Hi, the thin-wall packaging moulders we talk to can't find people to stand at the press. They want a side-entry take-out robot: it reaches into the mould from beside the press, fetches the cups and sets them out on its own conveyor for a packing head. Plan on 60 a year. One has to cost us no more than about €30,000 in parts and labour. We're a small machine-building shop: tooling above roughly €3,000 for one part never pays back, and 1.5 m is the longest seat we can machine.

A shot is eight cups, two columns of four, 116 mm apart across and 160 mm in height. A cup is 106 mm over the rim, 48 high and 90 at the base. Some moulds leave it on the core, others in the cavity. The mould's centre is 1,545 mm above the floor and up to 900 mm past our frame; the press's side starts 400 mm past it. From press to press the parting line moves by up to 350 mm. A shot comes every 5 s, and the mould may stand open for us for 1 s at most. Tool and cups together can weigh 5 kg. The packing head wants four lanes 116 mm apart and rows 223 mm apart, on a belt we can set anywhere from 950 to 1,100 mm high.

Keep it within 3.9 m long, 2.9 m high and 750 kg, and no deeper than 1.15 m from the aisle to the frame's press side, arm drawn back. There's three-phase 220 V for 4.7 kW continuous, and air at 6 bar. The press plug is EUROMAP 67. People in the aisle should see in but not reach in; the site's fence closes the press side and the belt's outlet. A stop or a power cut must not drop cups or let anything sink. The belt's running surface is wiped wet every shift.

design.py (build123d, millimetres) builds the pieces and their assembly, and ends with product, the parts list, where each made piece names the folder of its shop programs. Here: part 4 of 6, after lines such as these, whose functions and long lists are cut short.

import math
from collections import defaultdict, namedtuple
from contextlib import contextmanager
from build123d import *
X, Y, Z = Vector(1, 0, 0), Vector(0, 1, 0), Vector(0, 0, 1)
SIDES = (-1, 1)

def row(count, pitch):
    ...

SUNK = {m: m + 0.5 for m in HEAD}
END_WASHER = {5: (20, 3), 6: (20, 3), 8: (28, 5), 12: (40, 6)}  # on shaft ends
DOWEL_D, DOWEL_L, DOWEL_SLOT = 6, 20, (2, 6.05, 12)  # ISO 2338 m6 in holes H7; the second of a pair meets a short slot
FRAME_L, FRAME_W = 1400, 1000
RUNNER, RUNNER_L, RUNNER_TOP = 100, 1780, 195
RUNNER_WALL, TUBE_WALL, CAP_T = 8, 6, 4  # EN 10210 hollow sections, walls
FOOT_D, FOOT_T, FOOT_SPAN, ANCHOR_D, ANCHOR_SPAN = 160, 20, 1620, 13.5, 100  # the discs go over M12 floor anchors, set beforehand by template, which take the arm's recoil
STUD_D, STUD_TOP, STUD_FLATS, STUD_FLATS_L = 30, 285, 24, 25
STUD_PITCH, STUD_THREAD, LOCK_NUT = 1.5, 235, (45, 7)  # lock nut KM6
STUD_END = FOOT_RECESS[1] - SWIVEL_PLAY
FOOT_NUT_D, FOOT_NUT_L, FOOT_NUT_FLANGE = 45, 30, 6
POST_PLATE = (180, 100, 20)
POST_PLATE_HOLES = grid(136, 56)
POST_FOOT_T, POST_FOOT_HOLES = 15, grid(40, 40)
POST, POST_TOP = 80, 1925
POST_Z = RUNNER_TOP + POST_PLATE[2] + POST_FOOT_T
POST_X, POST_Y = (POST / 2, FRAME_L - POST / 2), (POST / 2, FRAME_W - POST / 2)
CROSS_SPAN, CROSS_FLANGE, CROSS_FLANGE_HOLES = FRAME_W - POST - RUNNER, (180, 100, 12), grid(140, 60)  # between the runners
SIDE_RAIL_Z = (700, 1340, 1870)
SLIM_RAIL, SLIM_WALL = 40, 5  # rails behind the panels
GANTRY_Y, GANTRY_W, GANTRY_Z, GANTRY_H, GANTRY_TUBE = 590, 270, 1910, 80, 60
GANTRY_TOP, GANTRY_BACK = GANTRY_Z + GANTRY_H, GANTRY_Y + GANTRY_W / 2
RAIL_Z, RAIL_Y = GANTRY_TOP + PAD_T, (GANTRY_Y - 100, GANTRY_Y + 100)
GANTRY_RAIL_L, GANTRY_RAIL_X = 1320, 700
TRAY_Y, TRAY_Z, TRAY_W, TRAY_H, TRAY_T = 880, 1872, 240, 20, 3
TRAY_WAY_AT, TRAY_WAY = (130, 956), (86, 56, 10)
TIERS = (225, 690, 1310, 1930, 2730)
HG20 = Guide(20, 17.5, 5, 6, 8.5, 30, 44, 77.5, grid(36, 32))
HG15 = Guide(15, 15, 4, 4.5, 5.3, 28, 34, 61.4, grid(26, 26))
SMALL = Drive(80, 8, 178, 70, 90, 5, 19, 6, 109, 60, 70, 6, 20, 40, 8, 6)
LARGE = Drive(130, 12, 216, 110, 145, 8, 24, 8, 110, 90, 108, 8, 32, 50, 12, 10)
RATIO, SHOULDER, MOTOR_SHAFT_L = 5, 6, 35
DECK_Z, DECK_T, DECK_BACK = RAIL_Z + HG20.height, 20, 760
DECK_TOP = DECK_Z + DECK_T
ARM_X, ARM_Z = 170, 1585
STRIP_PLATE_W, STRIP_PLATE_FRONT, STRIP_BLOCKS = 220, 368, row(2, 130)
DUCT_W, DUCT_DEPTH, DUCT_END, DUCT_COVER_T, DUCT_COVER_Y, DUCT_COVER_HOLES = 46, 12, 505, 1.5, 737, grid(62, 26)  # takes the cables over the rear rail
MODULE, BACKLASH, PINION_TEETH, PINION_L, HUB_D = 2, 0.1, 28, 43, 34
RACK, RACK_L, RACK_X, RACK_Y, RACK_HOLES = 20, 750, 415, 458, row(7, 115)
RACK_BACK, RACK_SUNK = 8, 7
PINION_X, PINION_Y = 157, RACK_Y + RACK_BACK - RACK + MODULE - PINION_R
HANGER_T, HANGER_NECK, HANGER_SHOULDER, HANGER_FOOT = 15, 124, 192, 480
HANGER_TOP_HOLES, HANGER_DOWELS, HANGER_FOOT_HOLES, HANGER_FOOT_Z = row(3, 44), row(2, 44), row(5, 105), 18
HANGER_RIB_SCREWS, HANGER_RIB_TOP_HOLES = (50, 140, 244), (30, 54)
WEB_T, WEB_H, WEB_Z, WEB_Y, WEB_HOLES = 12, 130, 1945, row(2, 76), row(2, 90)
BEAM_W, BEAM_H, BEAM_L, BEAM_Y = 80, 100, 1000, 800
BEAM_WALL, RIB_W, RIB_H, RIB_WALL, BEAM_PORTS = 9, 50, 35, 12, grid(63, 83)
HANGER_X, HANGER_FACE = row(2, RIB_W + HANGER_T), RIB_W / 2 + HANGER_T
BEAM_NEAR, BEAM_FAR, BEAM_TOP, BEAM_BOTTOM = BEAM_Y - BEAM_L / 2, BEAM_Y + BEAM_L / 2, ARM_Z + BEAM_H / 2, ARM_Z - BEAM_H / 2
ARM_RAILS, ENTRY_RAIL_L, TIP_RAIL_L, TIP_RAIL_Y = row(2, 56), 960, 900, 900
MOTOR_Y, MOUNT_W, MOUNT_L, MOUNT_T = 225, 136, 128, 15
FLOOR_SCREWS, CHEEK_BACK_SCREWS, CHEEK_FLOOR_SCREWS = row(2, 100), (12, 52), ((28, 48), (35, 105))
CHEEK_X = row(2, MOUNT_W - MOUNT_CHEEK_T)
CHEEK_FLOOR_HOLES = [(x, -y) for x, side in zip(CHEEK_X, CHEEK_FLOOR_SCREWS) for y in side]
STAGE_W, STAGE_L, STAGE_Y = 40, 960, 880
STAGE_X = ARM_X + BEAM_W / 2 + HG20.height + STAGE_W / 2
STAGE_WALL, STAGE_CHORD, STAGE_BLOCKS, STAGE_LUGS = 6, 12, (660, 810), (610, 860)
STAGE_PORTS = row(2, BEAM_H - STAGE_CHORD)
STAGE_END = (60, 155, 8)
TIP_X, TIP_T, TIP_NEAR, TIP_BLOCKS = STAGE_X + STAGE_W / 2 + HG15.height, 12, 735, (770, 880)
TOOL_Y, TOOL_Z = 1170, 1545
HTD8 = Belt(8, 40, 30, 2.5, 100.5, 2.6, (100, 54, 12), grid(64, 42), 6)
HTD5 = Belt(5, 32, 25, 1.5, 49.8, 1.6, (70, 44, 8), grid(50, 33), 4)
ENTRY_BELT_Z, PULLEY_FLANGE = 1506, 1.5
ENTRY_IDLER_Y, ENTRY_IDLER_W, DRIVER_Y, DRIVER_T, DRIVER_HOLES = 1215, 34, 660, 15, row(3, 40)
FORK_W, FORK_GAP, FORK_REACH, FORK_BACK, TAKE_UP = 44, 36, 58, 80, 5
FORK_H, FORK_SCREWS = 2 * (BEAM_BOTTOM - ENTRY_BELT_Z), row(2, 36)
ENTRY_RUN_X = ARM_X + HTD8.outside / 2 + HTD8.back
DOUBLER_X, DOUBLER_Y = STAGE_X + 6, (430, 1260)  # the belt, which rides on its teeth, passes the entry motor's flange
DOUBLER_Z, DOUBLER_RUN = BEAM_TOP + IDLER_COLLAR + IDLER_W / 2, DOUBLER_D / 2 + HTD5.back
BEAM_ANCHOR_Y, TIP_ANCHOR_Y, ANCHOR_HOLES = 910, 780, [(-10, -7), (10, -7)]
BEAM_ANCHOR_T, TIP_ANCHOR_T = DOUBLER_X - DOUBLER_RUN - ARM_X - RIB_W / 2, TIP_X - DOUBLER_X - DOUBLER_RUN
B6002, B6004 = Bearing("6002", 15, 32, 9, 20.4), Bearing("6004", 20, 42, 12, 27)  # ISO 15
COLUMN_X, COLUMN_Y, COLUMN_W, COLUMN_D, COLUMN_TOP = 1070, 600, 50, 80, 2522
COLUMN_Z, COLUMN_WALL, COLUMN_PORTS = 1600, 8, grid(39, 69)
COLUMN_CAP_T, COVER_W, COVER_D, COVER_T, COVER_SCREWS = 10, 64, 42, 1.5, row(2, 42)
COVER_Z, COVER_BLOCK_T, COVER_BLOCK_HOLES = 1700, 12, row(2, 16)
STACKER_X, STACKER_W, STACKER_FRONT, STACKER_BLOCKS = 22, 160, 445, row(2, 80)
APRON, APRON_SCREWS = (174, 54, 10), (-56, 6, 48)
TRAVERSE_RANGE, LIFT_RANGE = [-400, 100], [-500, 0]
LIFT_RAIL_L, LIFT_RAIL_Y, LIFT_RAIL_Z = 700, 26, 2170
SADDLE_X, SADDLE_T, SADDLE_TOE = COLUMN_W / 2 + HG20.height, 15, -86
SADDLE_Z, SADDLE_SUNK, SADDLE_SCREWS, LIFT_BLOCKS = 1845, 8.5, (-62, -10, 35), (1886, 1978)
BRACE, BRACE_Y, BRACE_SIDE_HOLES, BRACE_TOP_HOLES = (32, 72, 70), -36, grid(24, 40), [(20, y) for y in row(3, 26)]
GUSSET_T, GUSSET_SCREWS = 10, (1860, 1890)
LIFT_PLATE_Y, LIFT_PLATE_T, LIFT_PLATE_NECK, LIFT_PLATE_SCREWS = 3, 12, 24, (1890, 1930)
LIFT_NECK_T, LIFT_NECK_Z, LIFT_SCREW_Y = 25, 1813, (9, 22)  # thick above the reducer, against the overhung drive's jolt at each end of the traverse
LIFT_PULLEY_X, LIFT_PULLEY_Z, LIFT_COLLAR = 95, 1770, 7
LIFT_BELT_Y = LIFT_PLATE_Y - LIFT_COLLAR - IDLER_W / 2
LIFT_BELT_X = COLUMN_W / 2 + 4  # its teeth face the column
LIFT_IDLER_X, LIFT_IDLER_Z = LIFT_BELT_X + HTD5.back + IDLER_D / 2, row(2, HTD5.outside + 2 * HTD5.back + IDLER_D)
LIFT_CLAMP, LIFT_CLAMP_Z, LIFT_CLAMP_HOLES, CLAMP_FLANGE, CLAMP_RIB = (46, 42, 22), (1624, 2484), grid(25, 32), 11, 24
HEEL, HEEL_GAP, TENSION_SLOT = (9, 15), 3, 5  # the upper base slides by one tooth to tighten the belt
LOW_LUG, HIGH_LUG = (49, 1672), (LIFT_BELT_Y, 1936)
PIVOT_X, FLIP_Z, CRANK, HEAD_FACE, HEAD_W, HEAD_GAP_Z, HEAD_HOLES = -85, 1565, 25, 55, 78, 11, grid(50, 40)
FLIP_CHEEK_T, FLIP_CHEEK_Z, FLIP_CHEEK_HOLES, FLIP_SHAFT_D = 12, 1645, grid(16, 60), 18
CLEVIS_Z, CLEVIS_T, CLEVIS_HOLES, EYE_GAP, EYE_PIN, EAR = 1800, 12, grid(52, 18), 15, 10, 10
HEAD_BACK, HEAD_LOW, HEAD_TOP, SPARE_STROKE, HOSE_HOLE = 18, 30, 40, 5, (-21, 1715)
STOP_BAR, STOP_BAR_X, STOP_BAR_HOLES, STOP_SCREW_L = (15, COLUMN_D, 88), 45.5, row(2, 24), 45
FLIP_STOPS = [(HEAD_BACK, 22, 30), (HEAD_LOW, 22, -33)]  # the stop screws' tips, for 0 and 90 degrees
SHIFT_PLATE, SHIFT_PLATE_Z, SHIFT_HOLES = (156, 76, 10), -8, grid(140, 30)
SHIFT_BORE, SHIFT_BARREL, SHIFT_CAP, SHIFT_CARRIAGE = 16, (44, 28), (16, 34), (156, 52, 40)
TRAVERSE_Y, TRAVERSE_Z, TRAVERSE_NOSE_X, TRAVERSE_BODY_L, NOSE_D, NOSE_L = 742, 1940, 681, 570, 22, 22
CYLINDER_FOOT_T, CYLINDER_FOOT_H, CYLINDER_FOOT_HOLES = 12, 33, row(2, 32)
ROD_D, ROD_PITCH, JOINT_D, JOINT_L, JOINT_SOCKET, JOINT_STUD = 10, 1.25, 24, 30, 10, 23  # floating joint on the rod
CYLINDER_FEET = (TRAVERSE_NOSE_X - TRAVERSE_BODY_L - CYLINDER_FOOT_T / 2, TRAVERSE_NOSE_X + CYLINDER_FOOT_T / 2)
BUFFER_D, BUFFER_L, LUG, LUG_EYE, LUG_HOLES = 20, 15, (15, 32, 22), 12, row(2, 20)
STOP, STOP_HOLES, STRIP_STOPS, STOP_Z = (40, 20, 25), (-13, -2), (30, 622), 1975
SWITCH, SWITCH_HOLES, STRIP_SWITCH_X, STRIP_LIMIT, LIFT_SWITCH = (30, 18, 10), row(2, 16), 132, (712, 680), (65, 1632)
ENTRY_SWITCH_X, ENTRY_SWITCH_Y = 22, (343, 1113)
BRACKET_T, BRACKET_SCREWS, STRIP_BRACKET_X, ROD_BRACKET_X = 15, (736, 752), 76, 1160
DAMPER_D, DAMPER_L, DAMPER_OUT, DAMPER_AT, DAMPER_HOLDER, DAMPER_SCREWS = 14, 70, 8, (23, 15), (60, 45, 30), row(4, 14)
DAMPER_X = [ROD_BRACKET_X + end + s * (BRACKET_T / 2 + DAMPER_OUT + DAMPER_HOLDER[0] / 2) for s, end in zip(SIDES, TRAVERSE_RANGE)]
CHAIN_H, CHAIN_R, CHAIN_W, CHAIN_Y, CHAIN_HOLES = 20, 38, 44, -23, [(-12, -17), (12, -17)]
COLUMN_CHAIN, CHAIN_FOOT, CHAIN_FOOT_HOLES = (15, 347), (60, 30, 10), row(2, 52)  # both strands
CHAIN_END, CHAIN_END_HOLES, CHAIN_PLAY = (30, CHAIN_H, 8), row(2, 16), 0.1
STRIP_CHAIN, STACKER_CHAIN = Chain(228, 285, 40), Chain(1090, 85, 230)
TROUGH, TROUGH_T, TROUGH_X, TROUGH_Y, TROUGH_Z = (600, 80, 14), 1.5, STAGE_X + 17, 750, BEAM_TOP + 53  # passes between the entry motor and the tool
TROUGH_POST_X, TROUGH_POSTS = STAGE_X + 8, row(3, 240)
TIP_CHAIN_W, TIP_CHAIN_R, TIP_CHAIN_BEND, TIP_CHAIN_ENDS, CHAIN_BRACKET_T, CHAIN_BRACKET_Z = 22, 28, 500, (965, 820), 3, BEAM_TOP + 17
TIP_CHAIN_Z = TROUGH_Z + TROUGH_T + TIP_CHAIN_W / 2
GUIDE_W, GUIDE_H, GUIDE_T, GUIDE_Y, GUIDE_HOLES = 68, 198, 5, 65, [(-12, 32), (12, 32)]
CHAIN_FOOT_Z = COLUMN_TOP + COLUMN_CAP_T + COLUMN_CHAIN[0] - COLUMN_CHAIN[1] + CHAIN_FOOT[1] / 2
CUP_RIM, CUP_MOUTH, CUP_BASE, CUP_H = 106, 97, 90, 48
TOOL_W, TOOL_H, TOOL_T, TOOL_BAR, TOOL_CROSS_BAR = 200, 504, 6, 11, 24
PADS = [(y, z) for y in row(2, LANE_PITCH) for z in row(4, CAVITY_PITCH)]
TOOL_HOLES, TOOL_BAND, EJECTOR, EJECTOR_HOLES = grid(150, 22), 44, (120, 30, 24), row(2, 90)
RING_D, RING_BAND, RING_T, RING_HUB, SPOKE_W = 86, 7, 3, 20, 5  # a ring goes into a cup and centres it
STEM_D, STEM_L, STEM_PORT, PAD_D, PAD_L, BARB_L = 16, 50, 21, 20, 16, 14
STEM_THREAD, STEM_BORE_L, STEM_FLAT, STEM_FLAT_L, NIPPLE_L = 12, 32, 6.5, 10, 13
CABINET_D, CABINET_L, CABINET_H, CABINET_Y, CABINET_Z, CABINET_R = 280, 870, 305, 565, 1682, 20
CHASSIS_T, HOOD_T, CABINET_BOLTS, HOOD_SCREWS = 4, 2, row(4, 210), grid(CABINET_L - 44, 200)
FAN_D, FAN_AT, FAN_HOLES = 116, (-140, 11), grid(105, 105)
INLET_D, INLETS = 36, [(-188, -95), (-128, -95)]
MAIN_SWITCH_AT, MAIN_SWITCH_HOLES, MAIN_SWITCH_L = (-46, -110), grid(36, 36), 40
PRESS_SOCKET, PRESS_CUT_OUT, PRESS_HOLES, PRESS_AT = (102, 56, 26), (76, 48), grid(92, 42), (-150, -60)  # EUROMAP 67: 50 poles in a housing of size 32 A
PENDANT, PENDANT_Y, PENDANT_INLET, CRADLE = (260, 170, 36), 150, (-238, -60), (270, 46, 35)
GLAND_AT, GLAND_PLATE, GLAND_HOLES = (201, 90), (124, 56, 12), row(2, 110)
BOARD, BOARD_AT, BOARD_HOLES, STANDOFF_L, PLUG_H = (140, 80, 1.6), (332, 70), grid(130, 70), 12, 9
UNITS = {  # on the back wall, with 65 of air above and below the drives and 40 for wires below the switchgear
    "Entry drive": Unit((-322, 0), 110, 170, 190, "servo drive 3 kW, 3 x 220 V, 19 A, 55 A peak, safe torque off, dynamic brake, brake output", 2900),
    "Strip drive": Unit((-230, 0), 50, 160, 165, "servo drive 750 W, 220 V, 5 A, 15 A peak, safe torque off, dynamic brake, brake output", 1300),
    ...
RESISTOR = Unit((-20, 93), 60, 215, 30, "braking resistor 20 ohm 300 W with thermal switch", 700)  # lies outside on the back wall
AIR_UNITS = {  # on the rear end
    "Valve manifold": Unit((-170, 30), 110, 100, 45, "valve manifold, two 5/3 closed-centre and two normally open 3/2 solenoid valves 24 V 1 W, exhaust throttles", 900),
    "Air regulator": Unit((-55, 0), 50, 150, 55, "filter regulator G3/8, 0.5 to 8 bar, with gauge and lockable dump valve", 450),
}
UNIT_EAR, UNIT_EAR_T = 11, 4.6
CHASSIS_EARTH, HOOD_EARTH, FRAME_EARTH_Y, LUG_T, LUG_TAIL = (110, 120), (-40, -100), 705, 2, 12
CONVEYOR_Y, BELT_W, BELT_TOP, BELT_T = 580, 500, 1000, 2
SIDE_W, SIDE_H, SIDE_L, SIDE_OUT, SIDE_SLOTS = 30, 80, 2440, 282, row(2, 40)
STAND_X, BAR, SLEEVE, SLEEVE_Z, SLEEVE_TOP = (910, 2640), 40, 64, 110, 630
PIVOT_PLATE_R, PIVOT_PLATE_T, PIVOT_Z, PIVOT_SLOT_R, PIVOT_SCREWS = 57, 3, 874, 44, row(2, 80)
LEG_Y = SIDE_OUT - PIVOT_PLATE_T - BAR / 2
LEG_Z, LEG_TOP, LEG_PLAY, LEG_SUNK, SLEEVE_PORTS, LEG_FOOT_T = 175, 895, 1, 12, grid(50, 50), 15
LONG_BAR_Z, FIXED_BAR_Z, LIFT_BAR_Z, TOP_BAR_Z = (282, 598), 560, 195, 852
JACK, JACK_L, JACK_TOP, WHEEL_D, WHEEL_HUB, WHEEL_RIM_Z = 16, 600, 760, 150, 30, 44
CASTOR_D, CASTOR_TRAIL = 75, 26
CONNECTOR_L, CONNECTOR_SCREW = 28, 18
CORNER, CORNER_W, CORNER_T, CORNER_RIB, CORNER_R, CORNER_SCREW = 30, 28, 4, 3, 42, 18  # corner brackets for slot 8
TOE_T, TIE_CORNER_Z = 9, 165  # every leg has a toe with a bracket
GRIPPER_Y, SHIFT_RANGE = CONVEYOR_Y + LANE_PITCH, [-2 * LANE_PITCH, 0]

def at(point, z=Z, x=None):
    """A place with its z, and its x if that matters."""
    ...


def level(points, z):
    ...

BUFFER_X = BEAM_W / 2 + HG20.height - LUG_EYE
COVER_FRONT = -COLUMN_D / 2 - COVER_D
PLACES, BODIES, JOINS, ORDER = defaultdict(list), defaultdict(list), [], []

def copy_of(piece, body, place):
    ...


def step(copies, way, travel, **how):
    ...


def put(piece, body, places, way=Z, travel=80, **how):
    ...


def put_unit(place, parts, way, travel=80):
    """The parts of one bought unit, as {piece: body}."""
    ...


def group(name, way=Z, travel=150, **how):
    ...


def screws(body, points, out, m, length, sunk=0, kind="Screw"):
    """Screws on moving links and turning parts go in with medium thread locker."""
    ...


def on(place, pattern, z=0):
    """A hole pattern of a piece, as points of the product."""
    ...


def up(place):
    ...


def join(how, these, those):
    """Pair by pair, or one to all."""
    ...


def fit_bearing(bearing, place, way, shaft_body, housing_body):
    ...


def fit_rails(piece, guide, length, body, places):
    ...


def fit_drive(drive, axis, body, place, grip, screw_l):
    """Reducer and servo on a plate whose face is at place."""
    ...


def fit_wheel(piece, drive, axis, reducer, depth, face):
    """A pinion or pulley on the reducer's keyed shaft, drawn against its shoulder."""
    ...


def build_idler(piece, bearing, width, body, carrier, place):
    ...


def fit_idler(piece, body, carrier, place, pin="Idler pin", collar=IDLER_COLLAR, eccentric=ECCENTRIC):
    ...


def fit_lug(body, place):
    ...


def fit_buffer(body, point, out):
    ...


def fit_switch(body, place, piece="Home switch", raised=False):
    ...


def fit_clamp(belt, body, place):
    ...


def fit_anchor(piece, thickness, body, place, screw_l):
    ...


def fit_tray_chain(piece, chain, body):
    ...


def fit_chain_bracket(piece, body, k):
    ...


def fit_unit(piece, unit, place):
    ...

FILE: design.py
def fit_tool(body, place, ejector):
    out = up(place)
    stems = [place * Pos(x, y, TOOL_T) * Rot(0, 0, 180 * (x > 0)) for x, y in PADS]
    with group(f"{body} tool", out, 60):
        put("Tool frame", body, [place])
        put("Pad stem", body, stems, out)
        screws(body, on(place, PADS), -out, 6, 16, kind="Button screw")
        for column in (stems[:4], stems[4:]):
            ports = [stem * at((STEM_FLAT, 0, STEM_PORT), X) for stem in column]
            put("Hose fitting", body, ports, up(ports[0]), 10)
        put("Ring", body, [stem * Pos(0, 0, STEM_L) for stem in stems], out)
        put("Suction pad", body, [stem * Pos(0, 0, STEM_L + RING_T) for stem in stems], out)
        put(ejector, body, [place * Pos(0, 0, TOOL_T)], out)
        screws(body, on(place, [(x, 0) for x in EJECTOR_HOLES], TOOL_T + EJECTOR[2]), out, 4, 25, 4)
    screws(body, on(place, TOOL_HOLES, TOOL_T), out, 6, 16)


def put_cross_member(name, x, way, travel):
    """Returns the places of its flanges."""
    z = RUNNER_TOP - RUNNER / 2
    flanges = [at((x, FRAME_W / 2 + s * CROSS_SPAN / 2, z), Y * -s) for s in SIDES]
    with group(f"{name} cross member", way, travel):
        member = put("Cross member", "frame", [(x, FRAME_W / 2, z)])
        for flange in flanges:
            join("weld", member, put("Cross flange", "frame", [flange], -up(flange)))
    return flanges


def screw_cross_member(flanges):
    for flange in flanges:
        screws("frame", on(flange, CROSS_FLANGE_HOLES, CROSS_FLANGE[2]), up(flange), 6, 20)


def build_base():
    middle, z = FRAME_L / 2, RUNNER_TOP - RUNNER / 2
    front = put("Runner", "frame", [(middle, POST_Y[0], z)])
    flanges = put_cross_member("left", POST_X[0], Y, 150)  # the right one follows the conveyor
    rear = put("Runner", "frame", [at((middle, POST_Y[1], z), Z, -X)], Y)
    screw_cross_member(flanges)
    for runner, y in zip((front, rear), POST_Y):  # MIG fillet welds
        for s in SIDES:
            join("weld", runner, put("Runner cap", "frame", [at((middle + s * (RUNNER_L / 2 - CAP_T), y, z), X * s)], X * s))
        join("weld", runner, put("Foot nut", "frame", [(middle + x, y, z - RUNNER / 2) for x in row(2, FOOT_SPAN)], -Z))
    for k, (x, y) in enumerate((middle + x, y) for y in POST_Y for x in row(2, FOOT_SPAN)):
        with group(f"foot {k + 1}", -Z, STUD_TOP):
            put("Foot stud", "frame", [Pos(x, y, 0) * Rot(0, 0, 90)])
            put("Lock nut", "frame", [at((x, y, z - RUNNER / 2 - FOOT_NUT_FLANGE), -Z)], Z, STUD_THREAD)
            put("Foot disc", "frame", [(x, y, 0)], -Z)
            put("End washer M8", "frame", [at((x, y, STUD_END), -Z)], -Z)
            screws("frame", [(x, y, STUD_END - END_WASHER[8][1])], -Z, 8, 16, kind="Button screw")

def build_frame():
    corners, plate_top = [(x, y) for x in POST_X for y in POST_Y], RUNNER_TOP + POST_PLATE[2]
    with group("upper frame", Z, 120):  # MIG fillet welds, butt welds at the mitres
        posts = put("Front left post", "frame", [(*corners[0], POST_Z)])
        sides = put("Side rail", "frame", [(POST_X[0], FRAME_W / 2, z) for z in SIDE_RAIL_Z[:2]], Y)
        sides += put("Cabinet rail", "frame", [(POST_X[0], FRAME_W / 2, SIDE_RAIL_Z[2])], Y)
        posts += put("Rear left post", "frame", [(*corners[1], POST_Z)], Y)
        fronts = put("Front rail", "frame", [(FRAME_L / 2, SLIM_RAIL / 2, z) for z in (*TIERS[1:3], SIDE_RAIL_Z[2])], X)
        posts += put("Front right post", "frame", [(*corners[2], POST_Z)], X)
        ends = put("End rail", "frame", [at((FRAME_L - SLIM_RAIL / 2, FRAME_W / 2, SIDE_RAIL_Z[2]), Z, Y)], Y)
        posts += put("Rear right post", "frame", [(*corners[3], POST_Z)], Y)
        for k, rails in ((0, sides + fronts), (1, sides), (2, fronts + ends), (3, ends)):
            join("weld", [posts[k]], rails)
        join("weld", put("Cable tray", "frame", [(POST, TRAY_Y, TRAY_Z)]), [sides[2], *ends])
        join("weld", posts[:3], put("Post foot", "frame", level(corners[:3], POST_TOP - CAP_T)))  # seats for the upper guards
        join("weld", posts[3:], put("Post cap", "frame", level(corners[3:], POST_TOP - CAP_T)))
        join("weld", posts, put("Post foot", "frame", level(corners, plate_top), -Z))
        with group("gantry"):
            z, reach = GANTRY_Z + GANTRY_H / 2, (GANTRY_W - GANTRY_TUBE) / 2
            front = put("Gantry front tube", "frame", [at((FRAME_L / 2, GANTRY_Y - reach, z), Z, -X)])
            ties = put("Gantry tie", "frame", [at((FRAME_L / 2 + s * (FRAME_L - GANTRY_TUBE) / 2, GANTRY_Y, z), Z, Y * -s) for s in SIDES])
            rear = put("Gantry rear tube", "frame", [(FRAME_L / 2, GANTRY_Y + reach, z)])
            join("weld", front, ties + put("Rack pad", "frame", [(RACK_X, RACK_Y, GANTRY_TOP)]))
            join("weld", rear, ties)
            join("weld", front + rear, put("Rail pad", "frame", [(GANTRY_RAIL_X, y, GANTRY_TOP) for y in RAIL_Y]))
        join("weld", ties, [sides[2], *ends])
        put("Post plate", "frame", level(corners, RUNNER_TOP), -Z)
        screws("frame", [(x + u, y + v, RUNNER_TOP) for x, y in corners for u, v in POST_FOOT_HOLES], -Z, 10, 25, SUNK[10])
    screws("frame", [(x + u, y + v, plate_top) for x, y in corners for u, v in POST_PLATE_HOLES], Z, 8, 20, SUNK[8])


STRIP_DECK, STACKER_DECK = Pos(ARM_X, GANTRY_Y, DECK_Z), Pos(COLUMN_X, COLUMN_Y, DECK_Z)
STRIP_SEATS = [Pos(ARM_X + x, y, RAIL_Z) for x in STRIP_BLOCKS for y in RAIL_Y]
STACKER_SEATS = [Pos(COLUMN_X + STACKER_X + x, y, RAIL_Z) for x in STACKER_BLOCKS for y in RAIL_Y]
STRIP_GEAR = at((PINION_X, PINION_Y, DECK_TOP), Z, -Y)
ENTRY_GEAR = at((ARM_X, MOTOR_Y, BEAM_BOTTOM + MOUNT_T), Z, -Y)
LIFT_GEAR = at((COLUMN_X + LIFT_PULLEY_X, COLUMN_Y + LIFT_PLATE_Y + LIFT_PLATE_T, LIFT_PULLEY_Z), Y, X)
PIVOT = Vector(COLUMN_X + PIVOT_X, COLUMN_Y, FLIP_Z)
CRANK_PIN, CLEVIS_PIN = PIVOT + (-CRANK, 0, CRANK), Vector(PIVOT.X - CRANK, COLUMN_Y, CLEVIS_Z)
TIP_ANCHOR, BEAM_ANCHOR = at((TIP_X, TIP_ANCHOR_Y, DOUBLER_Z), -X, -Y), at((ARM_X + RIB_W / 2, BEAM_ANCHOR_Y, DOUBLER_Z), X, Y)
TAKE_OUT, WRIST = at((TIP_X + TIP_T, TOOL_Y, TOOL_Z), X, Y), at(PIVOT - X * HEAD_FACE, -X, -Y)
GRIPPER_REACH = HEAD_FACE + SHIFT_PLATE[2] + SHIFT_CARRIAGE[2]
GRIPPER = at((PIVOT.X - GRIPPER_REACH, GRIPPER_Y, TOOL_Z), -X, -Y)
PAD_FACE = TOOL_T + STEM_L + RING_T + PAD_L  # either tool reaches a cup's floor, so the mould may keep its cups on the core or in the cavity
HAND_OVER = GRIPPER.position.X + TRAVERSE_RANGE[0] - TAKE_OUT.position.X - 2 * PAD_FACE - 1  # a cup's base between the pads
SET_DOWN = BELT_TOP + CUP_H + 2 - (FLIP_Z - GRIPPER_REACH - PAD_FACE)  # mouth down; cups that came off a core go one cup's height lower, mouth up


def build_gantry():
    put("Edge guard", "frame", [(*TRAY_WAY_AT, TRAY_Z)], in_place="opened")
    fit_rails("Gantry rail", HG20, GANTRY_RAIL_L, "frame", [Pos(GANTRY_RAIL_X, y, RAIL_Z) for y in RAIL_Y])
    put("Block 20", "strip", STRIP_SEATS, -X, 300)
    put("Block 20", "stacker", STACKER_SEATS, X, 420)
    put("Rack", "frame", [(RACK_X, RACK_Y, RAIL_Z)])
    screws("frame", [(RACK_X + x, RACK_Y, RAIL_Z + RACK) for x in RACK_HOLES], Z, 5, 20, RACK_SUNK)
    for s, x in zip(SIDES, STRIP_STOPS):
        stop = at((x, GANTRY_BACK, STOP_Z), Y, X * -s)
        put("Stop block", "frame", [stop], Y, 30)
        screws("frame", on(stop, [(u, 0) for u in STOP_HOLES], STOP[2]), Y, 5, 25, SUNK[5])
        fit_buffer("frame", on(stop, [(STOP[0] / 2, 0)], STOP[2] / 2)[0], X * -s)
    fit_switch("frame", at((STRIP_SWITCH_X, GANTRY_BACK - GANTRY_TUBE, GANTRY_Z + GANTRY_H / 2), -Y), "Strip switch")
    fit_switch("frame", at((*STRIP_LIMIT, GANTRY_Z), -Z), "Strip switch")
    with group("traverse cylinder", path=[(0, 60, 0), (0, 0, 200)]):
        put_unit(at((TRAVERSE_NOSE_X, TRAVERSE_Y, TRAVERSE_Z), X, -Z), {"Traverse barrel": "frame", "Traverse rod": "stacker"}, X)
        for s, x in zip(SIDES, CYLINDER_FEET):
            put("Cylinder foot", "frame", [(x, GANTRY_BACK, TRAVERSE_Z)], X * s, 450)
            put("Cylinder nut", "frame", [at((x + s * CYLINDER_FOOT_T / 2, TRAVERSE_Y, TRAVERSE_Z), X * s, Z)], X * s, 450)
        joint = at((ROD_BRACKET_X - BRACKET_T / 2, TRAVERSE_Y, TRAVERSE_Z), -X)
        put("Rod nut", "stacker", [joint * Pos(0, 0, JOINT_L)], X, 30)
        put("Floating joint", "stacker", [joint], X, 30)
        put("Rod bracket", "stacker", [(ROD_BRACKET_X, DECK_BACK, DECK_Z)], X, 30)
        put("Rod nut", "stacker", [at((ROD_BRACKET_X + BRACKET_T / 2, TRAVERSE_Y, TRAVERSE_Z), X)], X, 30)
    screws("frame", [(x, GANTRY_BACK + CYLINDER_FOOT_H, TRAVERSE_Z + z) for x in CYLINDER_FEET for z in CYLINDER_FOOT_HOLES], Y, 5, 35, 6)
    for s, x, end in zip(SIDES, DAMPER_X, ("inner", "outer")):
        holder, half = at((x, GANTRY_BACK, STOP_Z), Y, -X), DAMPER_HOLDER[0] / 2
        middle = (holder * Pos(0, *DAMPER_AT)).position
        with group(f"{end} damper", Z, 100):
            put("Damper holder", "frame", [holder])
            put("Shock absorber", "frame", [at(middle - X * s * (half + DAMPER_OUT), X * -s)], X * s, DAMPER_L)
            put("Damper nut", "frame", [at(middle - X * s * half, X * -s)], X * -s, 30)
        screws("frame", on(holder, [(u, 0) for u in DAMPER_SCREWS], DAMPER_HOLDER[2]), Y, 6, 30, SUNK[6])


def build_strip_carriage():
    with group("strip carriage"):
        put("Strip plate", "strip", [STRIP_DECK])
        put("Strip bracket", "strip", [(STRIP_BRACKET_X, DECK_BACK, DECK_Z)], -Z)
        screws("strip", [(STRIP_BRACKET_X, y, DECK_TOP) for y in BRACKET_SCREWS], Z, 6, 25, SUNK[6])
        cover = Pos(ARM_X, DUCT_COVER_Y, DECK_Z - DUCT_COVER_T)
        put("Duct cover", "strip", [cover], -Z)
        screws("strip", on(cover, DUCT_COVER_HOLES), -Z, 4, 10, kind="Button screw")
        fit_drive(SMALL, "strip", "strip", STRIP_GEAR, DECK_T - SUNK[6], 25)
        fit_wheel("Pinion", SMALL, "strip", STRIP_GEAR, SHOULDER + PINION_L, SHOULDER + PINION_L)
    screws("strip", [p for place in STRIP_SEATS for p in on(place, HG20.holes, DECK_TOP - RAIL_Z)], Z, 5, 20, SUNK[5])


def build_stage():
    """Middle stage, tip and the idlers of the belt that doubles the stroke."""
    seats = [at((ARM_X + BEAM_W / 2, y, ARM_Z + z), X) for y in STAGE_BLOCKS for z in ARM_RAILS]
    put("Stage", "stage", [(STAGE_X, STAGE_Y, ARM_Z)])
    put("Block 20", "stage", seats, -X)
    screws("stage", [p for place in seats for p in on(place, HG20.holes, HG20.height + STAGE_W)], X, 5, 40, SUNK[5])
    for y in STAGE_LUGS:
        fit_lug("stage", at((STAGE_X - STAGE_W / 2, y, ARM_Z), -X))
    put("Stage driver", "stage", [(ENTRY_RUN_X, DRIVER_Y, ENTRY_BELT_Z)], -Z)
    screws("stage", [(STAGE_X, DRIVER_Y + y, BEAM_BOTTOM - DRIVER_T) for y in DRIVER_HOLES], -Z, 8, 30)
    fit_rails("Tip rail", HG15, TIP_RAIL_L, "stage", [at((STAGE_X + STAGE_W / 2, TIP_RAIL_Y, ARM_Z + z), X) for z in ARM_RAILS])
    with group("tip carriage", Y, 680):
        seats = [at((STAGE_X + STAGE_W / 2, y, ARM_Z + z), X) for y in TIP_BLOCKS for z in ARM_RAILS]
        put("Tip plate", "tip", [(TIP_X, TOOL_Y, ARM_Z)])
        put("Block 15", "tip", seats, -X)
        screws("tip", [p for place in seats for p in on(place, HG15.holes, HG15.height + TIP_T)], X, 4, 12, SUNK[4])
        fit_anchor("Tip anchor", TIP_ANCHOR_T, "tip", TIP_ANCHOR, 20)
    for s, name in zip(SIDES, ("Stage end", "Tip stop")):
        put(name, "stage", [(STAGE_X, STAGE_Y + s * (STAGE_L + STAGE_END[2]) / 2, ARM_Z)], Y * s)
        screws("stage", [(STAGE_X, STAGE_Y + s * (STAGE_L / 2 + STAGE_END[2]), ARM_Z + z) for z in STAGE_PORTS], Y * s, 6, 20)
    for end, y in zip(("near", "far"), DOUBLER_Y):
        fit_idler("Doubling idler", f"{end} doubler", "stage", Pos(DOUBLER_X, y, BEAM_TOP))


def build_ribbed_hanger(face):
    hanger = put("Hanger", "strip", [(ARM_X + HANGER_X[1], GANTRY_Y, BEAM_TOP)])
    put("Hanger rib", "strip", [(face, GANTRY_Y, DECK_Z)], X)
    screws("strip", [(face - HANGER_T, GANTRY_Y, DECK_Z - z) for z in HANGER_RIB_SCREWS], -X, 6, 20, SUNK[6])
    join("press", hanger, put("Dowel", "strip", on(STRIP_DECK, [(HANGER_X[1], y) for y in HANGER_DOWELS], -DOWEL_L / 2), Z, 30))


def build_entry_arm():
    front, fork = BEAM_NEAR - MOUNT_T, Vector(ARM_X, ENTRY_IDLER_Y, ENTRY_BELT_Z)
    with group("entry arm", path=[(0, 0, -170), (0, 1000, 0)]):
        put("Beam", "strip", [(ARM_X, BEAM_Y, ARM_Z)])
        put("Mount back", "strip", [(ARM_X, BEAM_NEAR, ARM_Z)], -Y)
        screws("strip", [(ARM_X + x, front, ARM_Z + z) for x, z in BEAM_PORTS], -Y, 8, 25, SUNK[8])
        put("Mount floor", "strip", [(ARM_X, front, BEAM_BOTTOM)], -Y)
        screws("strip", [(ARM_X + x, BEAM_NEAR, BEAM_BOTTOM + MOUNT_T / 2) for x in FLOOR_SCREWS], Y, 6, 30)
        for name, x in zip(("Mount rib", "Mount cheek"), CHEEK_X):
            put(name, "strip", [(ARM_X + x, front, BEAM_BOTTOM + MOUNT_T)], -Y)
        screws("strip", [(ARM_X + x, BEAM_NEAR, BEAM_BOTTOM + MOUNT_T + z) for x in CHEEK_X for z in CHEEK_BACK_SCREWS], Y, 5, 25)
        screws("strip", [(ARM_X + x, front + y, BEAM_BOTTOM) for x, y in CHEEK_FLOOR_HOLES], -Z, 5, 25)
        fit_buffer("strip", (ARM_X + BUFFER_X, BEAM_NEAR, ARM_Z), Y)
        fit_rails("Entry rail", HG20, ENTRY_RAIL_L, "strip", [at((ARM_X + BEAM_W / 2, BEAM_Y, ARM_Z + z), X) for z in ARM_RAILS])
        for y in ENTRY_SWITCH_Y:
            fit_switch("strip", at((ARM_X + ENTRY_SWITCH_X, y, BEAM_BOTTOM), -Z, Y))
        fit_chain_bracket("Chain bracket", "strip", 0)
        for s in SIDES:
            face = ARM_X + s * HANGER_FACE
            if s < 0:
                put("Hanger", "strip", [(ARM_X + HANGER_X[0], GANTRY_Y, BEAM_TOP)], -X)
            else:
                with group("ribbed hanger", X, 80):
                    build_ribbed_hanger(face)
            screws("strip", [(face, GANTRY_Y + y, BEAM_TOP + HANGER_FOOT_Z) for y in HANGER_FOOT_HOLES], X * s, 8, 30)
            if s < 0:
                put("Hanger web", "strip", [(ARM_X, GANTRY_Y + y, WEB_Z) for y in WEB_Y], X)
            screws("strip", [(face, GANTRY_Y + y, WEB_Z + z) for y in WEB_Y for z in WEB_HOLES], X * s, 6, 30)
        with group("telescope", Y, 950):
            build_stage()
        fit_anchor("Beam anchor", BEAM_ANCHOR_T, "strip", BEAM_ANCHOR, 50)
        put("Doubling belt", "stage", [at((DOUBLER_X, sum(DOUBLER_Y) / 2, DOUBLER_Z), Z, Y)], in_place="threaded")  # laid on slack, then tightened
        fit_clamp(HTD5, "tip", TIP_ANCHOR * Pos(0, 0, TIP_ANCHOR_T))
        fit_clamp(HTD5, "strip", BEAM_ANCHOR * Pos(0, 0, BEAM_ANCHOR_T))
        posts = [(TROUGH_POST_X, TROUGH_Y + y) for y in TROUGH_POSTS]
        put("Trough post", "stage", level(posts, BEAM_TOP))
        with group("trough", X, 120):
            trough = put("Chain trough", "stage", [at((TROUGH_X, TROUGH_Y, TROUGH_Z), Z, Y)])
            join("rests", put("Tip chain", "stage", [at((TROUGH_X - TIP_CHAIN_R, TIP_CHAIN_ENDS[0] + CHAIN_END[0] / 2, TIP_CHAIN_Z), -Y, -Z)]), trough)
        screws("stage", level(posts, TROUGH_Z + TROUGH_T), Z, 6, 65)
        fit_chain_bracket("Tip chain bracket", "tip", 1)
        with group("beam end", Y):
            put("Beam end", "strip", [(ARM_X, BEAM_FAR, ARM_Z)])
            fit_buffer("strip", (ARM_X + BUFFER_X, BEAM_FAR, ARM_Z), -Y)
        screws("strip", [(ARM_X + x, BEAM_FAR + MOUNT_T, ARM_Z + z) for x, z in BEAM_PORTS], Y, 8, 25, SUNK[8])
        with group("tensioner", -Z, 100):
            put("Tension fork", "strip", [fork])
            with group("entry idler", -Y, 120):
                build_idler("Entry idler", B6004, ENTRY_IDLER_W, "entry idler", "strip", Pos(fork - Z * ENTRY_IDLER_W / 2))
            put("Shim", "strip", [at(fork + Z * s * ENTRY_IDLER_W / 2, Z * s) for s in SIDES], -Y)
            put("Fork axle", "strip", [fork], -Z, 90)
            screws("strip", [fork + (-B6004.bore / 2 - 10, 0, -(FORK_H + FORK_GAP) / 4)], -X, 6, 10, kind="Set screw")
        screws("strip", [(ARM_X, BEAM_FAR + MOUNT_T, ENTRY_BELT_Z + z) for z in FORK_SCREWS], Y, 8, 30)
        screws("strip", [(ARM_X, BEAM_FAR - TAKE_UP + 20, ENTRY_BELT_Z)], Y, 8, 20, kind="Set screw")
        fit_drive(LARGE, "entry", "strip", ENTRY_GEAR, MOUNT_T, 30)
        fit_wheel("Entry pulley", LARGE, "entry", ENTRY_GEAR, SHOULDER, LARGE.out_l + 1)
        put("Entry belt", "strip", [at((ARM_X, (MOTOR_Y + ENTRY_IDLER_Y) / 2, ENTRY_BELT_Z), Z, Y)], in_place="threaded")  # laid on slack, then tightened
        fit_clamp(HTD8, "stage", at((ENTRY_RUN_X, DRIVER_Y, ENTRY_BELT_Z), -X))
    screws("strip", on(STRIP_DECK, [(x, y) for x in HANGER_X for y in HANGER_TOP_HOLES], DECK_T), Z, 8, 30, SUNK[8])
    screws("strip", [(ARM_X + HANGER_FACE + x, GANTRY_Y, DECK_TOP) for x in HANGER_RIB_TOP_HOLES], Z, 6, 30, SUNK[6])
    fit_tool("tip", TAKE_OUT, "Ejector")
    fit_tray_chain("Strip chain", STRIP_CHAIN, "strip")


def by_column(x, y, z):
    return Vector(COLUMN_X + x, COLUMN_Y + y, z)


def build_column():
    w, d = COLUMN_W / 2, COLUMN_D / 2
    put("Column", "column", [by_column(0, 0, COLUMN_Z)])
    fit_rails("Lift rail", HG20, LIFT_RAIL_L, "column", [at(by_column(w, LIFT_RAIL_Y, LIFT_RAIL_Z), X, Z)])
    put("Clevis", "column", [CLEVIS_PIN], -X)
    screws("column", [by_column(-w - CLEVIS_T, y, CLEVIS_Z + z) for y, z in CLEVIS_HOLES], -X, 6, 20)
    with group("flip unit", -X, 120):
        put("Flip head", "gripper", [PIVOT])
        shaft = put("Flip shaft", "gripper", [at(PIVOT, Y, -Z)], Y, 110)
        screws("gripper", [PIVOT - Z * HEAD_LOW], -Z, 6, 30, SUNK[6])
        put_unit(at(CLEVIS_PIN, Z, X), {"Flip barrel": "flip barrel", "Flip rod": "flip rod"}, Z)
        put("Shoulder screw", "gripper", [at(CRANK_PIN - Y * (EAR + EYE_GAP / 2), -Y)], -Y, 80)
        for s, name in zip(SIDES, ("Front cheek", "Rear cheek")):
            face = PIVOT + Y * s * (d + FLIP_CHEEK_T)
            with group(name.lower(), Y * s, 40):
                cheek = put(name, "column", [face - Y * s * FLIP_CHEEK_T / 2])
                inner, outer = fit_bearing(B6002, at(face, Y * -s), Y * s, "gripper", "column")
            join("press", cheek + shaft, [outer, inner])
            put("End washer M6", "gripper", [at(face, Y * s)], Y * s, 20)
            screws("gripper", [face + Y * s * END_WASHER[6][1]], Y * s, 6, 12)
        with group("flip stops", X, 80):
            put("Stop bar", "column", [PIVOT + X * STOP_BAR_X])
            put("Stop screw", "column", [at(PIVOT + tip + X * STOP_SCREW_L, X) for tip in FLIP_STOPS], -X, STOP_SCREW_L)
            put("Stop nut", "column", [at(PIVOT + (STOP_BAR_X + STOP_BAR[0] / 2, y, z), X) for _, y, z in FLIP_STOPS], X, 30)
        for s in SIDES:
            screws("column", [PIVOT + (STOP_BAR_X, s * (d + FLIP_CHEEK_T), z) for z in STOP_BAR_HOLES], Y * s, 6, 25)
    for s in SIDES:
        screws("column", [by_column(x, s * (d + FLIP_CHEEK_T), FLIP_CHEEK_Z + z) for x, z in FLIP_CHEEK_HOLES], Y * s, 6, 20)
    put("Shoulder screw", "column", [at(CLEVIS_PIN - Y * (EAR + EYE_GAP / 2), -Y)], -Y, 60)
    low = COVER_Z + COVER_BLOCK_T / 2
    put("Cover block", "column", [by_column(0, -d, low)], -Y)
    screws("column", [by_column(x, COVER_FRONT + COVER_T, low) for x in COVER_BLOCK_HOLES], -Y, 5, 40, 8)
    put("Column cap", "column", [by_column(0, 0, COLUMN_TOP)])
    screws("column", [by_column(x, y, COLUMN_TOP + COLUMN_CAP_T) for x, y in COLUMN_PORTS], Z, 4, 16, SUNK[4])
    put("Column cover", "column", [by_column(0, COVER_FRONT, COVER_Z)], -Y)
    screws("column", [by_column(x, COVER_FRONT, z) for x in COVER_SCREWS for z in (low, COLUMN_TOP + COLUMN_CAP_T / 2)], -Y, 4, 10, kind="Button screw")


def build_stacker():
    w, back = COLUMN_W / 2, SADDLE_X + SADDLE_T
    put("Stacker plate", "stacker", [STACKER_DECK])
    screws("stacker", [p for place in STACKER_SEATS for p in on(place, HG20.holes, DECK_TOP - RAIL_Z)], Z, 5, 20, SUNK[5])
    screws("stacker", [(ROD_BRACKET_X, y, DECK_TOP) for y in BRACKET_SCREWS], Z, 6, 25, SUNK[6])
    put("Apron", "stacker", [(COLUMN_X + STACKER_X, STACKER_FRONT, DECK_TOP)], -Y)
    screws("stacker", [(COLUMN_X + STACKER_X + x, STACKER_FRONT - APRON[2], DECK_Z + DECK_T / 2) for x in APRON_SCREWS], -Y, 5, 16, SUNK[5])
    with group("lift", path=[(0, 0, -680), (0, 700, 0)]):
        build_column()
        for name, z in zip(("Clamp base", "Tension base"), LIFT_CLAMP_Z):
            put(name, "column", [at(by_column(w, LIFT_BELT_Y, z), X, Z)], X)
        screws("column", [by_column(w + HEEL[1] / 2, LIFT_BELT_Y, COLUMN_TOP + COLUMN_CAP_T)], Z, 6, 20)
        put("Lift belt", "column", [at(by_column(LIFT_BELT_X, LIFT_BELT_Y, LIFT_CLAMP_Z[0]), X, Z)], X)
        clamps = [at(by_column(LIFT_BELT_X + HTD5.back, LIFT_BELT_Y, z), X, Z) for z in LIFT_CLAMP_Z]
        put("Lift clamp", "column", clamps, X)
        screws("column", [p for place in clamps for p in on(place, LIFT_CLAMP_HOLES, CLAMP_FLANGE)], X, 4, 25)
        seats = [at(by_column(w, LIFT_RAIL_Y, z), X, Z) for z in LIFT_BLOCKS]
        put("Block 20", "stacker", seats[1:], path=[(0, 0, -200), (60, 0, 0)])
        put("Block 20", "stacker", seats[:1], path=[(0, 0, -110), (60, 0, 0)])
        with group("saddle", X, 60):
            put("Saddle", "stacker", [by_column(SADDLE_X, 0, SADDLE_Z)])
            fit_lug("stacker", at(by_column(SADDLE_X, *HIGH_LUG), -X, Z))
            fit_buffer("stacker", by_column(SADDLE_X - LUG_EYE, HIGH_LUG[0], HIGH_LUG[1] + LUG[0] / 2), Z)
        screws("stacker", [p for place in seats for p in on(place, HG20.holes, HG20.height + SADDLE_T)], X, 5, 12, SADDLE_SUNK)
        with group("lift drive", X, 120):
            put("Lift plate", "stacker", [by_column(LIFT_PULLEY_X, LIFT_PLATE_Y, LIFT_PULLEY_Z)])
            fit_drive(SMALL, "lift", "stacker", LIFT_GEAR, LIFT_PLATE_T - 2, 25)
            fit_wheel("Lift pulley", SMALL, "lift", LIFT_GEAR, SHOULDER, SMALL.out_l + 1)
            for end, z in zip(("lower", "upper"), LIFT_IDLER_Z):
                fit_idler("Lift idler", f"{end} idler", "stacker", at(by_column(LIFT_IDLER_X, LIFT_PLATE_Y, LIFT_PULLEY_Z + z), -Y, Z), "Lift pin", LIFT_COLLAR, 0)
            put("Lift belt loop", "stacker", [at(by_column(LIFT_PULLEY_X, LIFT_BELT_Y, LIFT_PULLEY_Z), -Y)], in_place="threaded")  # laid on slack, then tightened
            fit_lug("stacker", at(by_column(LOW_LUG[0], LIFT_PLATE_Y, LOW_LUG[1]), -Y, Z))
            fit_buffer("stacker", by_column(LOW_LUG[0], LIFT_PLATE_Y - LUG_EYE, LOW_LUG[1] - LUG[0] / 2), -Z)
            fit_switch("stacker", at(by_column(LIFT_SWITCH[0], LIFT_PLATE_Y, LIFT_SWITCH[1]), -Y, Z), raised=True)
        screws("stacker", [by_column(back + LIFT_PLATE_NECK, y, z) for y in LIFT_SCREW_Y for z in LIFT_PLATE_SCREWS], X, 6, 35)
    screws("stacker", [by_column(SADDLE_X + SADDLE_T / 2, y, DECK_TOP) for y in SADDLE_SCREWS], Z, 6, 30, SUNK[6])
    screws("stacker", [by_column(back + LIFT_PLATE_NECK / 2, y, DECK_TOP) for y in LIFT_SCREW_Y], Z, 6, 30, SUNK[6])
    brace = Pos(by_column(back, BRACE_Y, DECK_Z))
    put("Saddle brace", "stacker", [brace], X)
    screws("stacker", [brace.position + (BRACE[0], y, z - BRACE[2] / 2) for y, z in BRACE_SIDE_HOLES], X, 8, 45)
    screws("stacker", on(brace, BRACE_TOP_HOLES, DECK_T), Z, 6, 30, SUNK[6])
    put("Gusset", "stacker", [by_column(SADDLE_X + SADDLE_T / 2, SADDLE_TOE, SADDLE_Z)], -Y)
    screws("stacker", [by_column(SADDLE_X + SADDLE_T / 2, SADDLE_TOE - GUSSET_T, z) for z in GUSSET_SCREWS], -Y, 5, 16, SUNK[5])
    put("Chain guide", "stacker", [by_column(0, GUIDE_Y, DECK_TOP)])
    screws("stacker", [by_column(x, GUIDE_Y + y, DECK_TOP + GUIDE_T) for x, y in GUIDE_HOLES], Z, 5, 12)
    foot = at(by_column(0, GUIDE_Y, CHAIN_FOOT_Z), -Y)
    put("Chain foot", "stacker", [foot], Z, 60)
    screws("stacker", on(foot, [(x, 0) for x in CHAIN_FOOT_HOLES], -GUIDE_T), Y, 4, 12)
    chain = Pos(by_column(0, CHAIN_Y, COLUMN_TOP + COLUMN_CAP_T))
    put("Column chain", "column", [chain], Z, 380)
    screws("column", on(chain, CHAIN_HOLES, 3), Z, 4, 12)
    fit_tray_chain("Stacker chain", STACKER_CHAIN, "stacker")
    put("Shift plate", "gripper", [WRIST], -X, 40)
    screws("gripper", on(WRIST, HEAD_HOLES, SHIFT_PLATE[2]), -X, 6, 16, SUNK[6])
    step([copy_of("Shift carriage", "gripper", GRIPPER * Pos(GRIPPER_Y - COLUMN_Y, 0, 0)), copy_of("Shift barrel", "side shift", GRIPPER)], -X, 60)
    screws("gripper", on(WRIST, [(x, TOOL_Z - FLIP_Z + y) for x, y in SHIFT_HOLES]), X, 5, 20)
    fit_tool("side shift", GRIPPER, "Ejector block")


def in_cabinet(x, y, z):
    return Vector(x, CABINET_Y + y, CABINET_Z + z)


PARKED = at(in_cabinet(-CABINET_D - (CRADLE[1] - PENDANT[2]) / 2, PENDANT_Y, 0), -X, -Y)
EARTHS = {"chassis": at(in_cabinet(-CHASSIS_T, *CHASSIS_EARTH), -X), "hood": at(in_cabinet(HOOD_T - CABINET_D, *HOOD_EARTH), X),
          "frame": at((POST_X[0], FRAME_EARTH_Y, SIDE_RAIL_Z[2] - POST / 2), -Z)}


def fit_earth(place, screw_l):
    put("Earth lug", "frame", [place], up(place), 20)
    screws("frame", on(place, [(0, 0)], LUG_T), up(place), 4, screw_l)

def build_cabinet():
    half = CABINET_L / 2
    fit_earth(EARTHS["frame"], 8)
    with group("cabinet", -X, 100):
        chassis = put("Chassis", "frame", [in_cabinet(0, 0, 0)])
        board = at(in_cabinet(-STANDOFF_L, *BOARD_AT), -X, -Y)
        join("press", chassis, put("Standoff", "frame", [at(p, -X) for p in on(board, BOARD_HOLES, -STANDOFF_L)], X, 20))
        put("Interface board", "frame", [board], -X, 40)
        screws("frame", on(board, BOARD_HOLES, BOARD[2]), -X, 3, 8)
        switch = at(in_cabinet(MAIN_SWITCH_AT[0], CHASSIS_T - half, MAIN_SWITCH_AT[1]), -Y)
        put("Main switch", "frame", [switch], Y, 30)
        screws("frame", on(switch, MAIN_SWITCH_HOLES, CHASSIS_T), -Y, 4, 10, kind="Button screw")
        put("Switch knob", "frame", [switch], -Y, 30)
        for name, unit in UNITS.items():
            fit_unit(name, unit, at(in_cabinet(-CHASSIS_T, *unit.at), -X, -Y))
        fit_unit("Braking resistor", RESISTOR, at(in_cabinet(0, *RESISTOR.at), X, Z))
        for name, unit in AIR_UNITS.items():
            fit_unit(name, unit, at(in_cabinet(unit.at[0], half, unit.at[1]), Y, -X))
        fan = at(in_cabinet(FAN_AT[0], CHASSIS_T - half, FAN_AT[1]), Y)
        put("Fan", "frame", [fan], Z, 220)
        screws("frame", on(fan, FAN_HOLES, -CHASSIS_T), -Y, 4, 10, kind="Button screw")
        for name, (x, z) in zip(("Mains socket", "Fence socket"), INLETS):
            put(name, "frame", [at(in_cabinet(x, -half, z), -Y)], -Y, 40)
        put("Socket nut", "frame", [at(in_cabinet(x, CHASSIS_T - half, z), Y) for x, z in INLETS], Y, 35)
        socket = at(in_cabinet(PENDANT_INLET[0], half, PENDANT_INLET[1]), Y)
        put("Pendant socket", "frame", [socket], Y, 40)
        put("Socket nut", "frame", [socket * at((0, 0, -CHASSIS_T), -Z)], -Y, 35)
        press = at(in_cabinet(PRESS_AT[0], half, PRESS_AT[1]), Y)
        put("Press socket", "frame", [press], Y, 40)
        screws("frame", on(press, PRESS_HOLES, UNIT_EAR_T), Y, 4, 8)
        fit_earth(EARTHS["chassis"], 6)
        glands = at(in_cabinet(0, *GLAND_AT), X, Y)
        put("Gland plate", "frame", [glands], X)
        screws("frame", on(glands, [(y, 0) for y in GLAND_HOLES], GLAND_PLATE[2]), X, 4, 12, SUNK[4])
    screws("frame", [(-CHASSIS_T, CABINET_Y + y, SIDE_RAIL_Z[2]) for y in CABINET_BOLTS], -X, 6, 10)
    with group("hood", -X, 300):
        hood = put("Hood", "frame", [in_cabinet(-CABINET_D, 0, 0)])
        cradle = put("Cradle", "frame", [at(in_cabinet(-CABINET_D - CRADLE[1] / 2, PENDANT_Y, -PENDANT[1] / 2 - HOOD_T), Z, Y)], -X)
        join("weld", hood, cradle)  # stitch welded
        screws("frame", on(EARTHS["hood"], [(0, 0)], -HOOD_T), -X, 4, 8, kind="Button screw")
        put("Earth lug", "frame", [EARTHS["hood"]], X, 20)
        put("Earth nut", "frame", [EARTHS["hood"] * Pos(0, 0, LUG_T)], X, 20)
    screws("frame", [in_cabinet(-CABINET_D, y, z) for y, z in HOOD_SCREWS], -X, 4, 6, kind="Button screw")
    join("rests", put("Pendant", "frame", [PARKED]), cradle)


def by_belt(x, y, z):
    return Vector(x, CONVEYOR_Y + y, z)


def corner_nut(corner):
    """The slot nut in the leg behind a corner bracket, pushed up from the leg's end."""
    point, = on(corner, [(0, 0)], CORNER_SCREW)
    put("Slot nut", "frame", [at(point, corner.x_axis.direction, Z)], -Z, point.Z - SLEEVE_Z + 20)


def corner_screw(corner, into_leg):
    x, z, out = (CORNER_T, CORNER_SCREW, corner.x_axis.direction) if into_leg else (CORNER_SCREW, CORNER_T, up(corner))
    put("Bright screw M6x12", "frame", [at(p, out) for p in on(corner, [(x, 0)], z)], out, 2 * CORNER)


def fit_bar(piece, place, along, length, side, braced=False):
    """A bar between two outer legs, on an inside connector at each end; side: 1 above it, -1 below. A braced bar has corner brackets on its other side."""
    corners, braces = ([at(place.position + along * s * length / 2 + Z * k * BAR / 2, Z * k, along * -s) for s in SIDES] for k in (side, -side))
    braces = braces if braced else []
    with group(f"{piece.lower()} {len(PLACES[piece]) + 1}", Z, SLEEVE_TOP - place.position.Z + 70):
        put(piece, "frame", [place])
        for s, corner in zip(SIDES, corners):
            put("Connector", "frame", [corner], along * s, 40)
        screws("frame", [on(c, [(CONNECTOR_SCREW, 0)])[0] for c in corners], Z * side, 6, 8, 1, "Set screw")
        for s, brace in zip(SIDES, braces):
            put("Slot nut", "frame", [brace * Pos(CORNER_SCREW, 0, 0)], along * s, 40)
            put("Corner bracket", "frame", [brace], up(brace), 20)
            corner_screw(brace, into_leg=False)
    for s, corner in zip(SIDES, corners):
        screws("frame", on(corner, [(0, 0)], CONNECTOR_SCREW), along * -s, 6, 8, 1, "Set screw")
    for brace in braces:
        corner_nut(brace)
        corner_screw(brace, into_leg=True)


def fit_leg_foot(leg):
    foot = at(leg.position - Z * LEG_FOOT_T, Z, -X)
    corner = foot * Pos(SLEEVE / 2, 0, TOE_T)
    corner_nut(corner)
    with group(f"leg foot {len(PLACES['Leg foot']) + 1}", -Z, 80):
        put("Leg foot", "frame", [foot])
        put("Corner bracket", "frame", [corner], Z, 20)
        corner_screw(corner, into_leg=False)
    screws("frame", on(foot, SLEEVE_PORTS), -Z, 6, 20, SUNK[6])
    corner_screw(corner, into_leg=True)


def build_stand():
    legs = [at(by_belt(x, s * LEG_Y, SLEEVE_Z), Z, X * -s) for x in STAND_X for s in SIDES]
    put("Outer leg", "frame", legs)
    for z, side in zip(LONG_BAR_Z, (1, -1)):
        for s in SIDES:
            fit_bar("Long bar", at(by_belt(sum(STAND_X) / 2, s * LEG_Y, z), X), X, STAND_X[1] - STAND_X[0] - SLEEVE, side, braced=s == side == 1)
    for k, x in enumerate(STAND_X):
        fit_bar("Fixed bar", at(by_belt(x, 0, FIXED_BAR_Z), Y), Y, 2 * LEG_Y - SLEEVE, -1)
        with group(f"inner legs {k + 1}", -Z, 820):
            put("Lifting bar", "bed", [at(by_belt(x, 0, LIFT_BAR_Z), Y)])
            for s in SIDES:
                put("Leg spacer", "bed", [at(by_belt(x, s * (LEG_Y - BAR / 2), LIFT_BAR_Z), Y * -s)], Y * s)
                put("Inner leg", "bed", [at(by_belt(x, s * LEG_Y, (LEG_Z + LEG_TOP) / 2), Z, X * -s)], Y * s)
                screws("bed", [by_belt(x, s * (LEG_Y + BAR / 2), LIFT_BAR_Z)], Y * s, 8, 60, LEG_SUNK)
            put("Jack screw", "bed", [by_belt(x, 0, JACK_TOP)])
            for s in SIDES:
                put("Jack nut", "bed", [at(by_belt(x, 0, LIFT_BAR_Z + s * BAR / 2), Z * s)], Z * s, JACK_L)
        put("Thrust washer", "frame", [by_belt(x, 0, FIXED_BAR_Z + BAR / 2)], Z, 340)
        put("Hand wheel", f"hand wheel {k + 1}", [by_belt(x, 0, FIXED_BAR_Z + BAR / 2 + 3)], Z, 340)
        put("Top bar", "bed", [at(by_belt(x, 0, TOP_BAR_Z), Y)])
        for s in SIDES:
            face, heights = s * (LEG_Y + BAR / 2), (PIVOT_Z - PIVOT_SLOT_R, PIVOT_Z)
            put("Slot nut", "bed", [at(by_belt(x, face, z), Y * s, Z) for z in heights], Z, 90)
            screws("bed", [by_belt(x, face, TOP_BAR_Z)], Y * s, 8, 45, LEG_SUNK)
            put("Pivot plate", "bed", [at(by_belt(x, s * SIDE_OUT, PIVOT_Z), Z, X * -s)], Y * s)
            screws("bed", [by_belt(x, s * SIDE_OUT, z) for z in heights], Y * s, 6, 10, kind="Button screw")
    tie = at(by_belt(STAND_X[1] - SLEEVE / 2, -LEG_Y, TIE_CORNER_Z), -Z, -X)  # its free hole takes the site's floor tie
    corner_nut(tie)
    put("Corner bracket", "frame", [tie], -X, 20)
    corner_screw(tie, into_leg=True)
    for leg in legs:
        fit_leg_foot(leg)
    for leg in legs:
        floor = leg.position - Z * SLEEVE_Z
        step([copy_of("Castor fork", "frame", floor), copy_of("Castor wheel", "frame", at(floor + (CASTOR_TRAIL, 0, CASTOR_D / 2), Y))], -Z, 40)
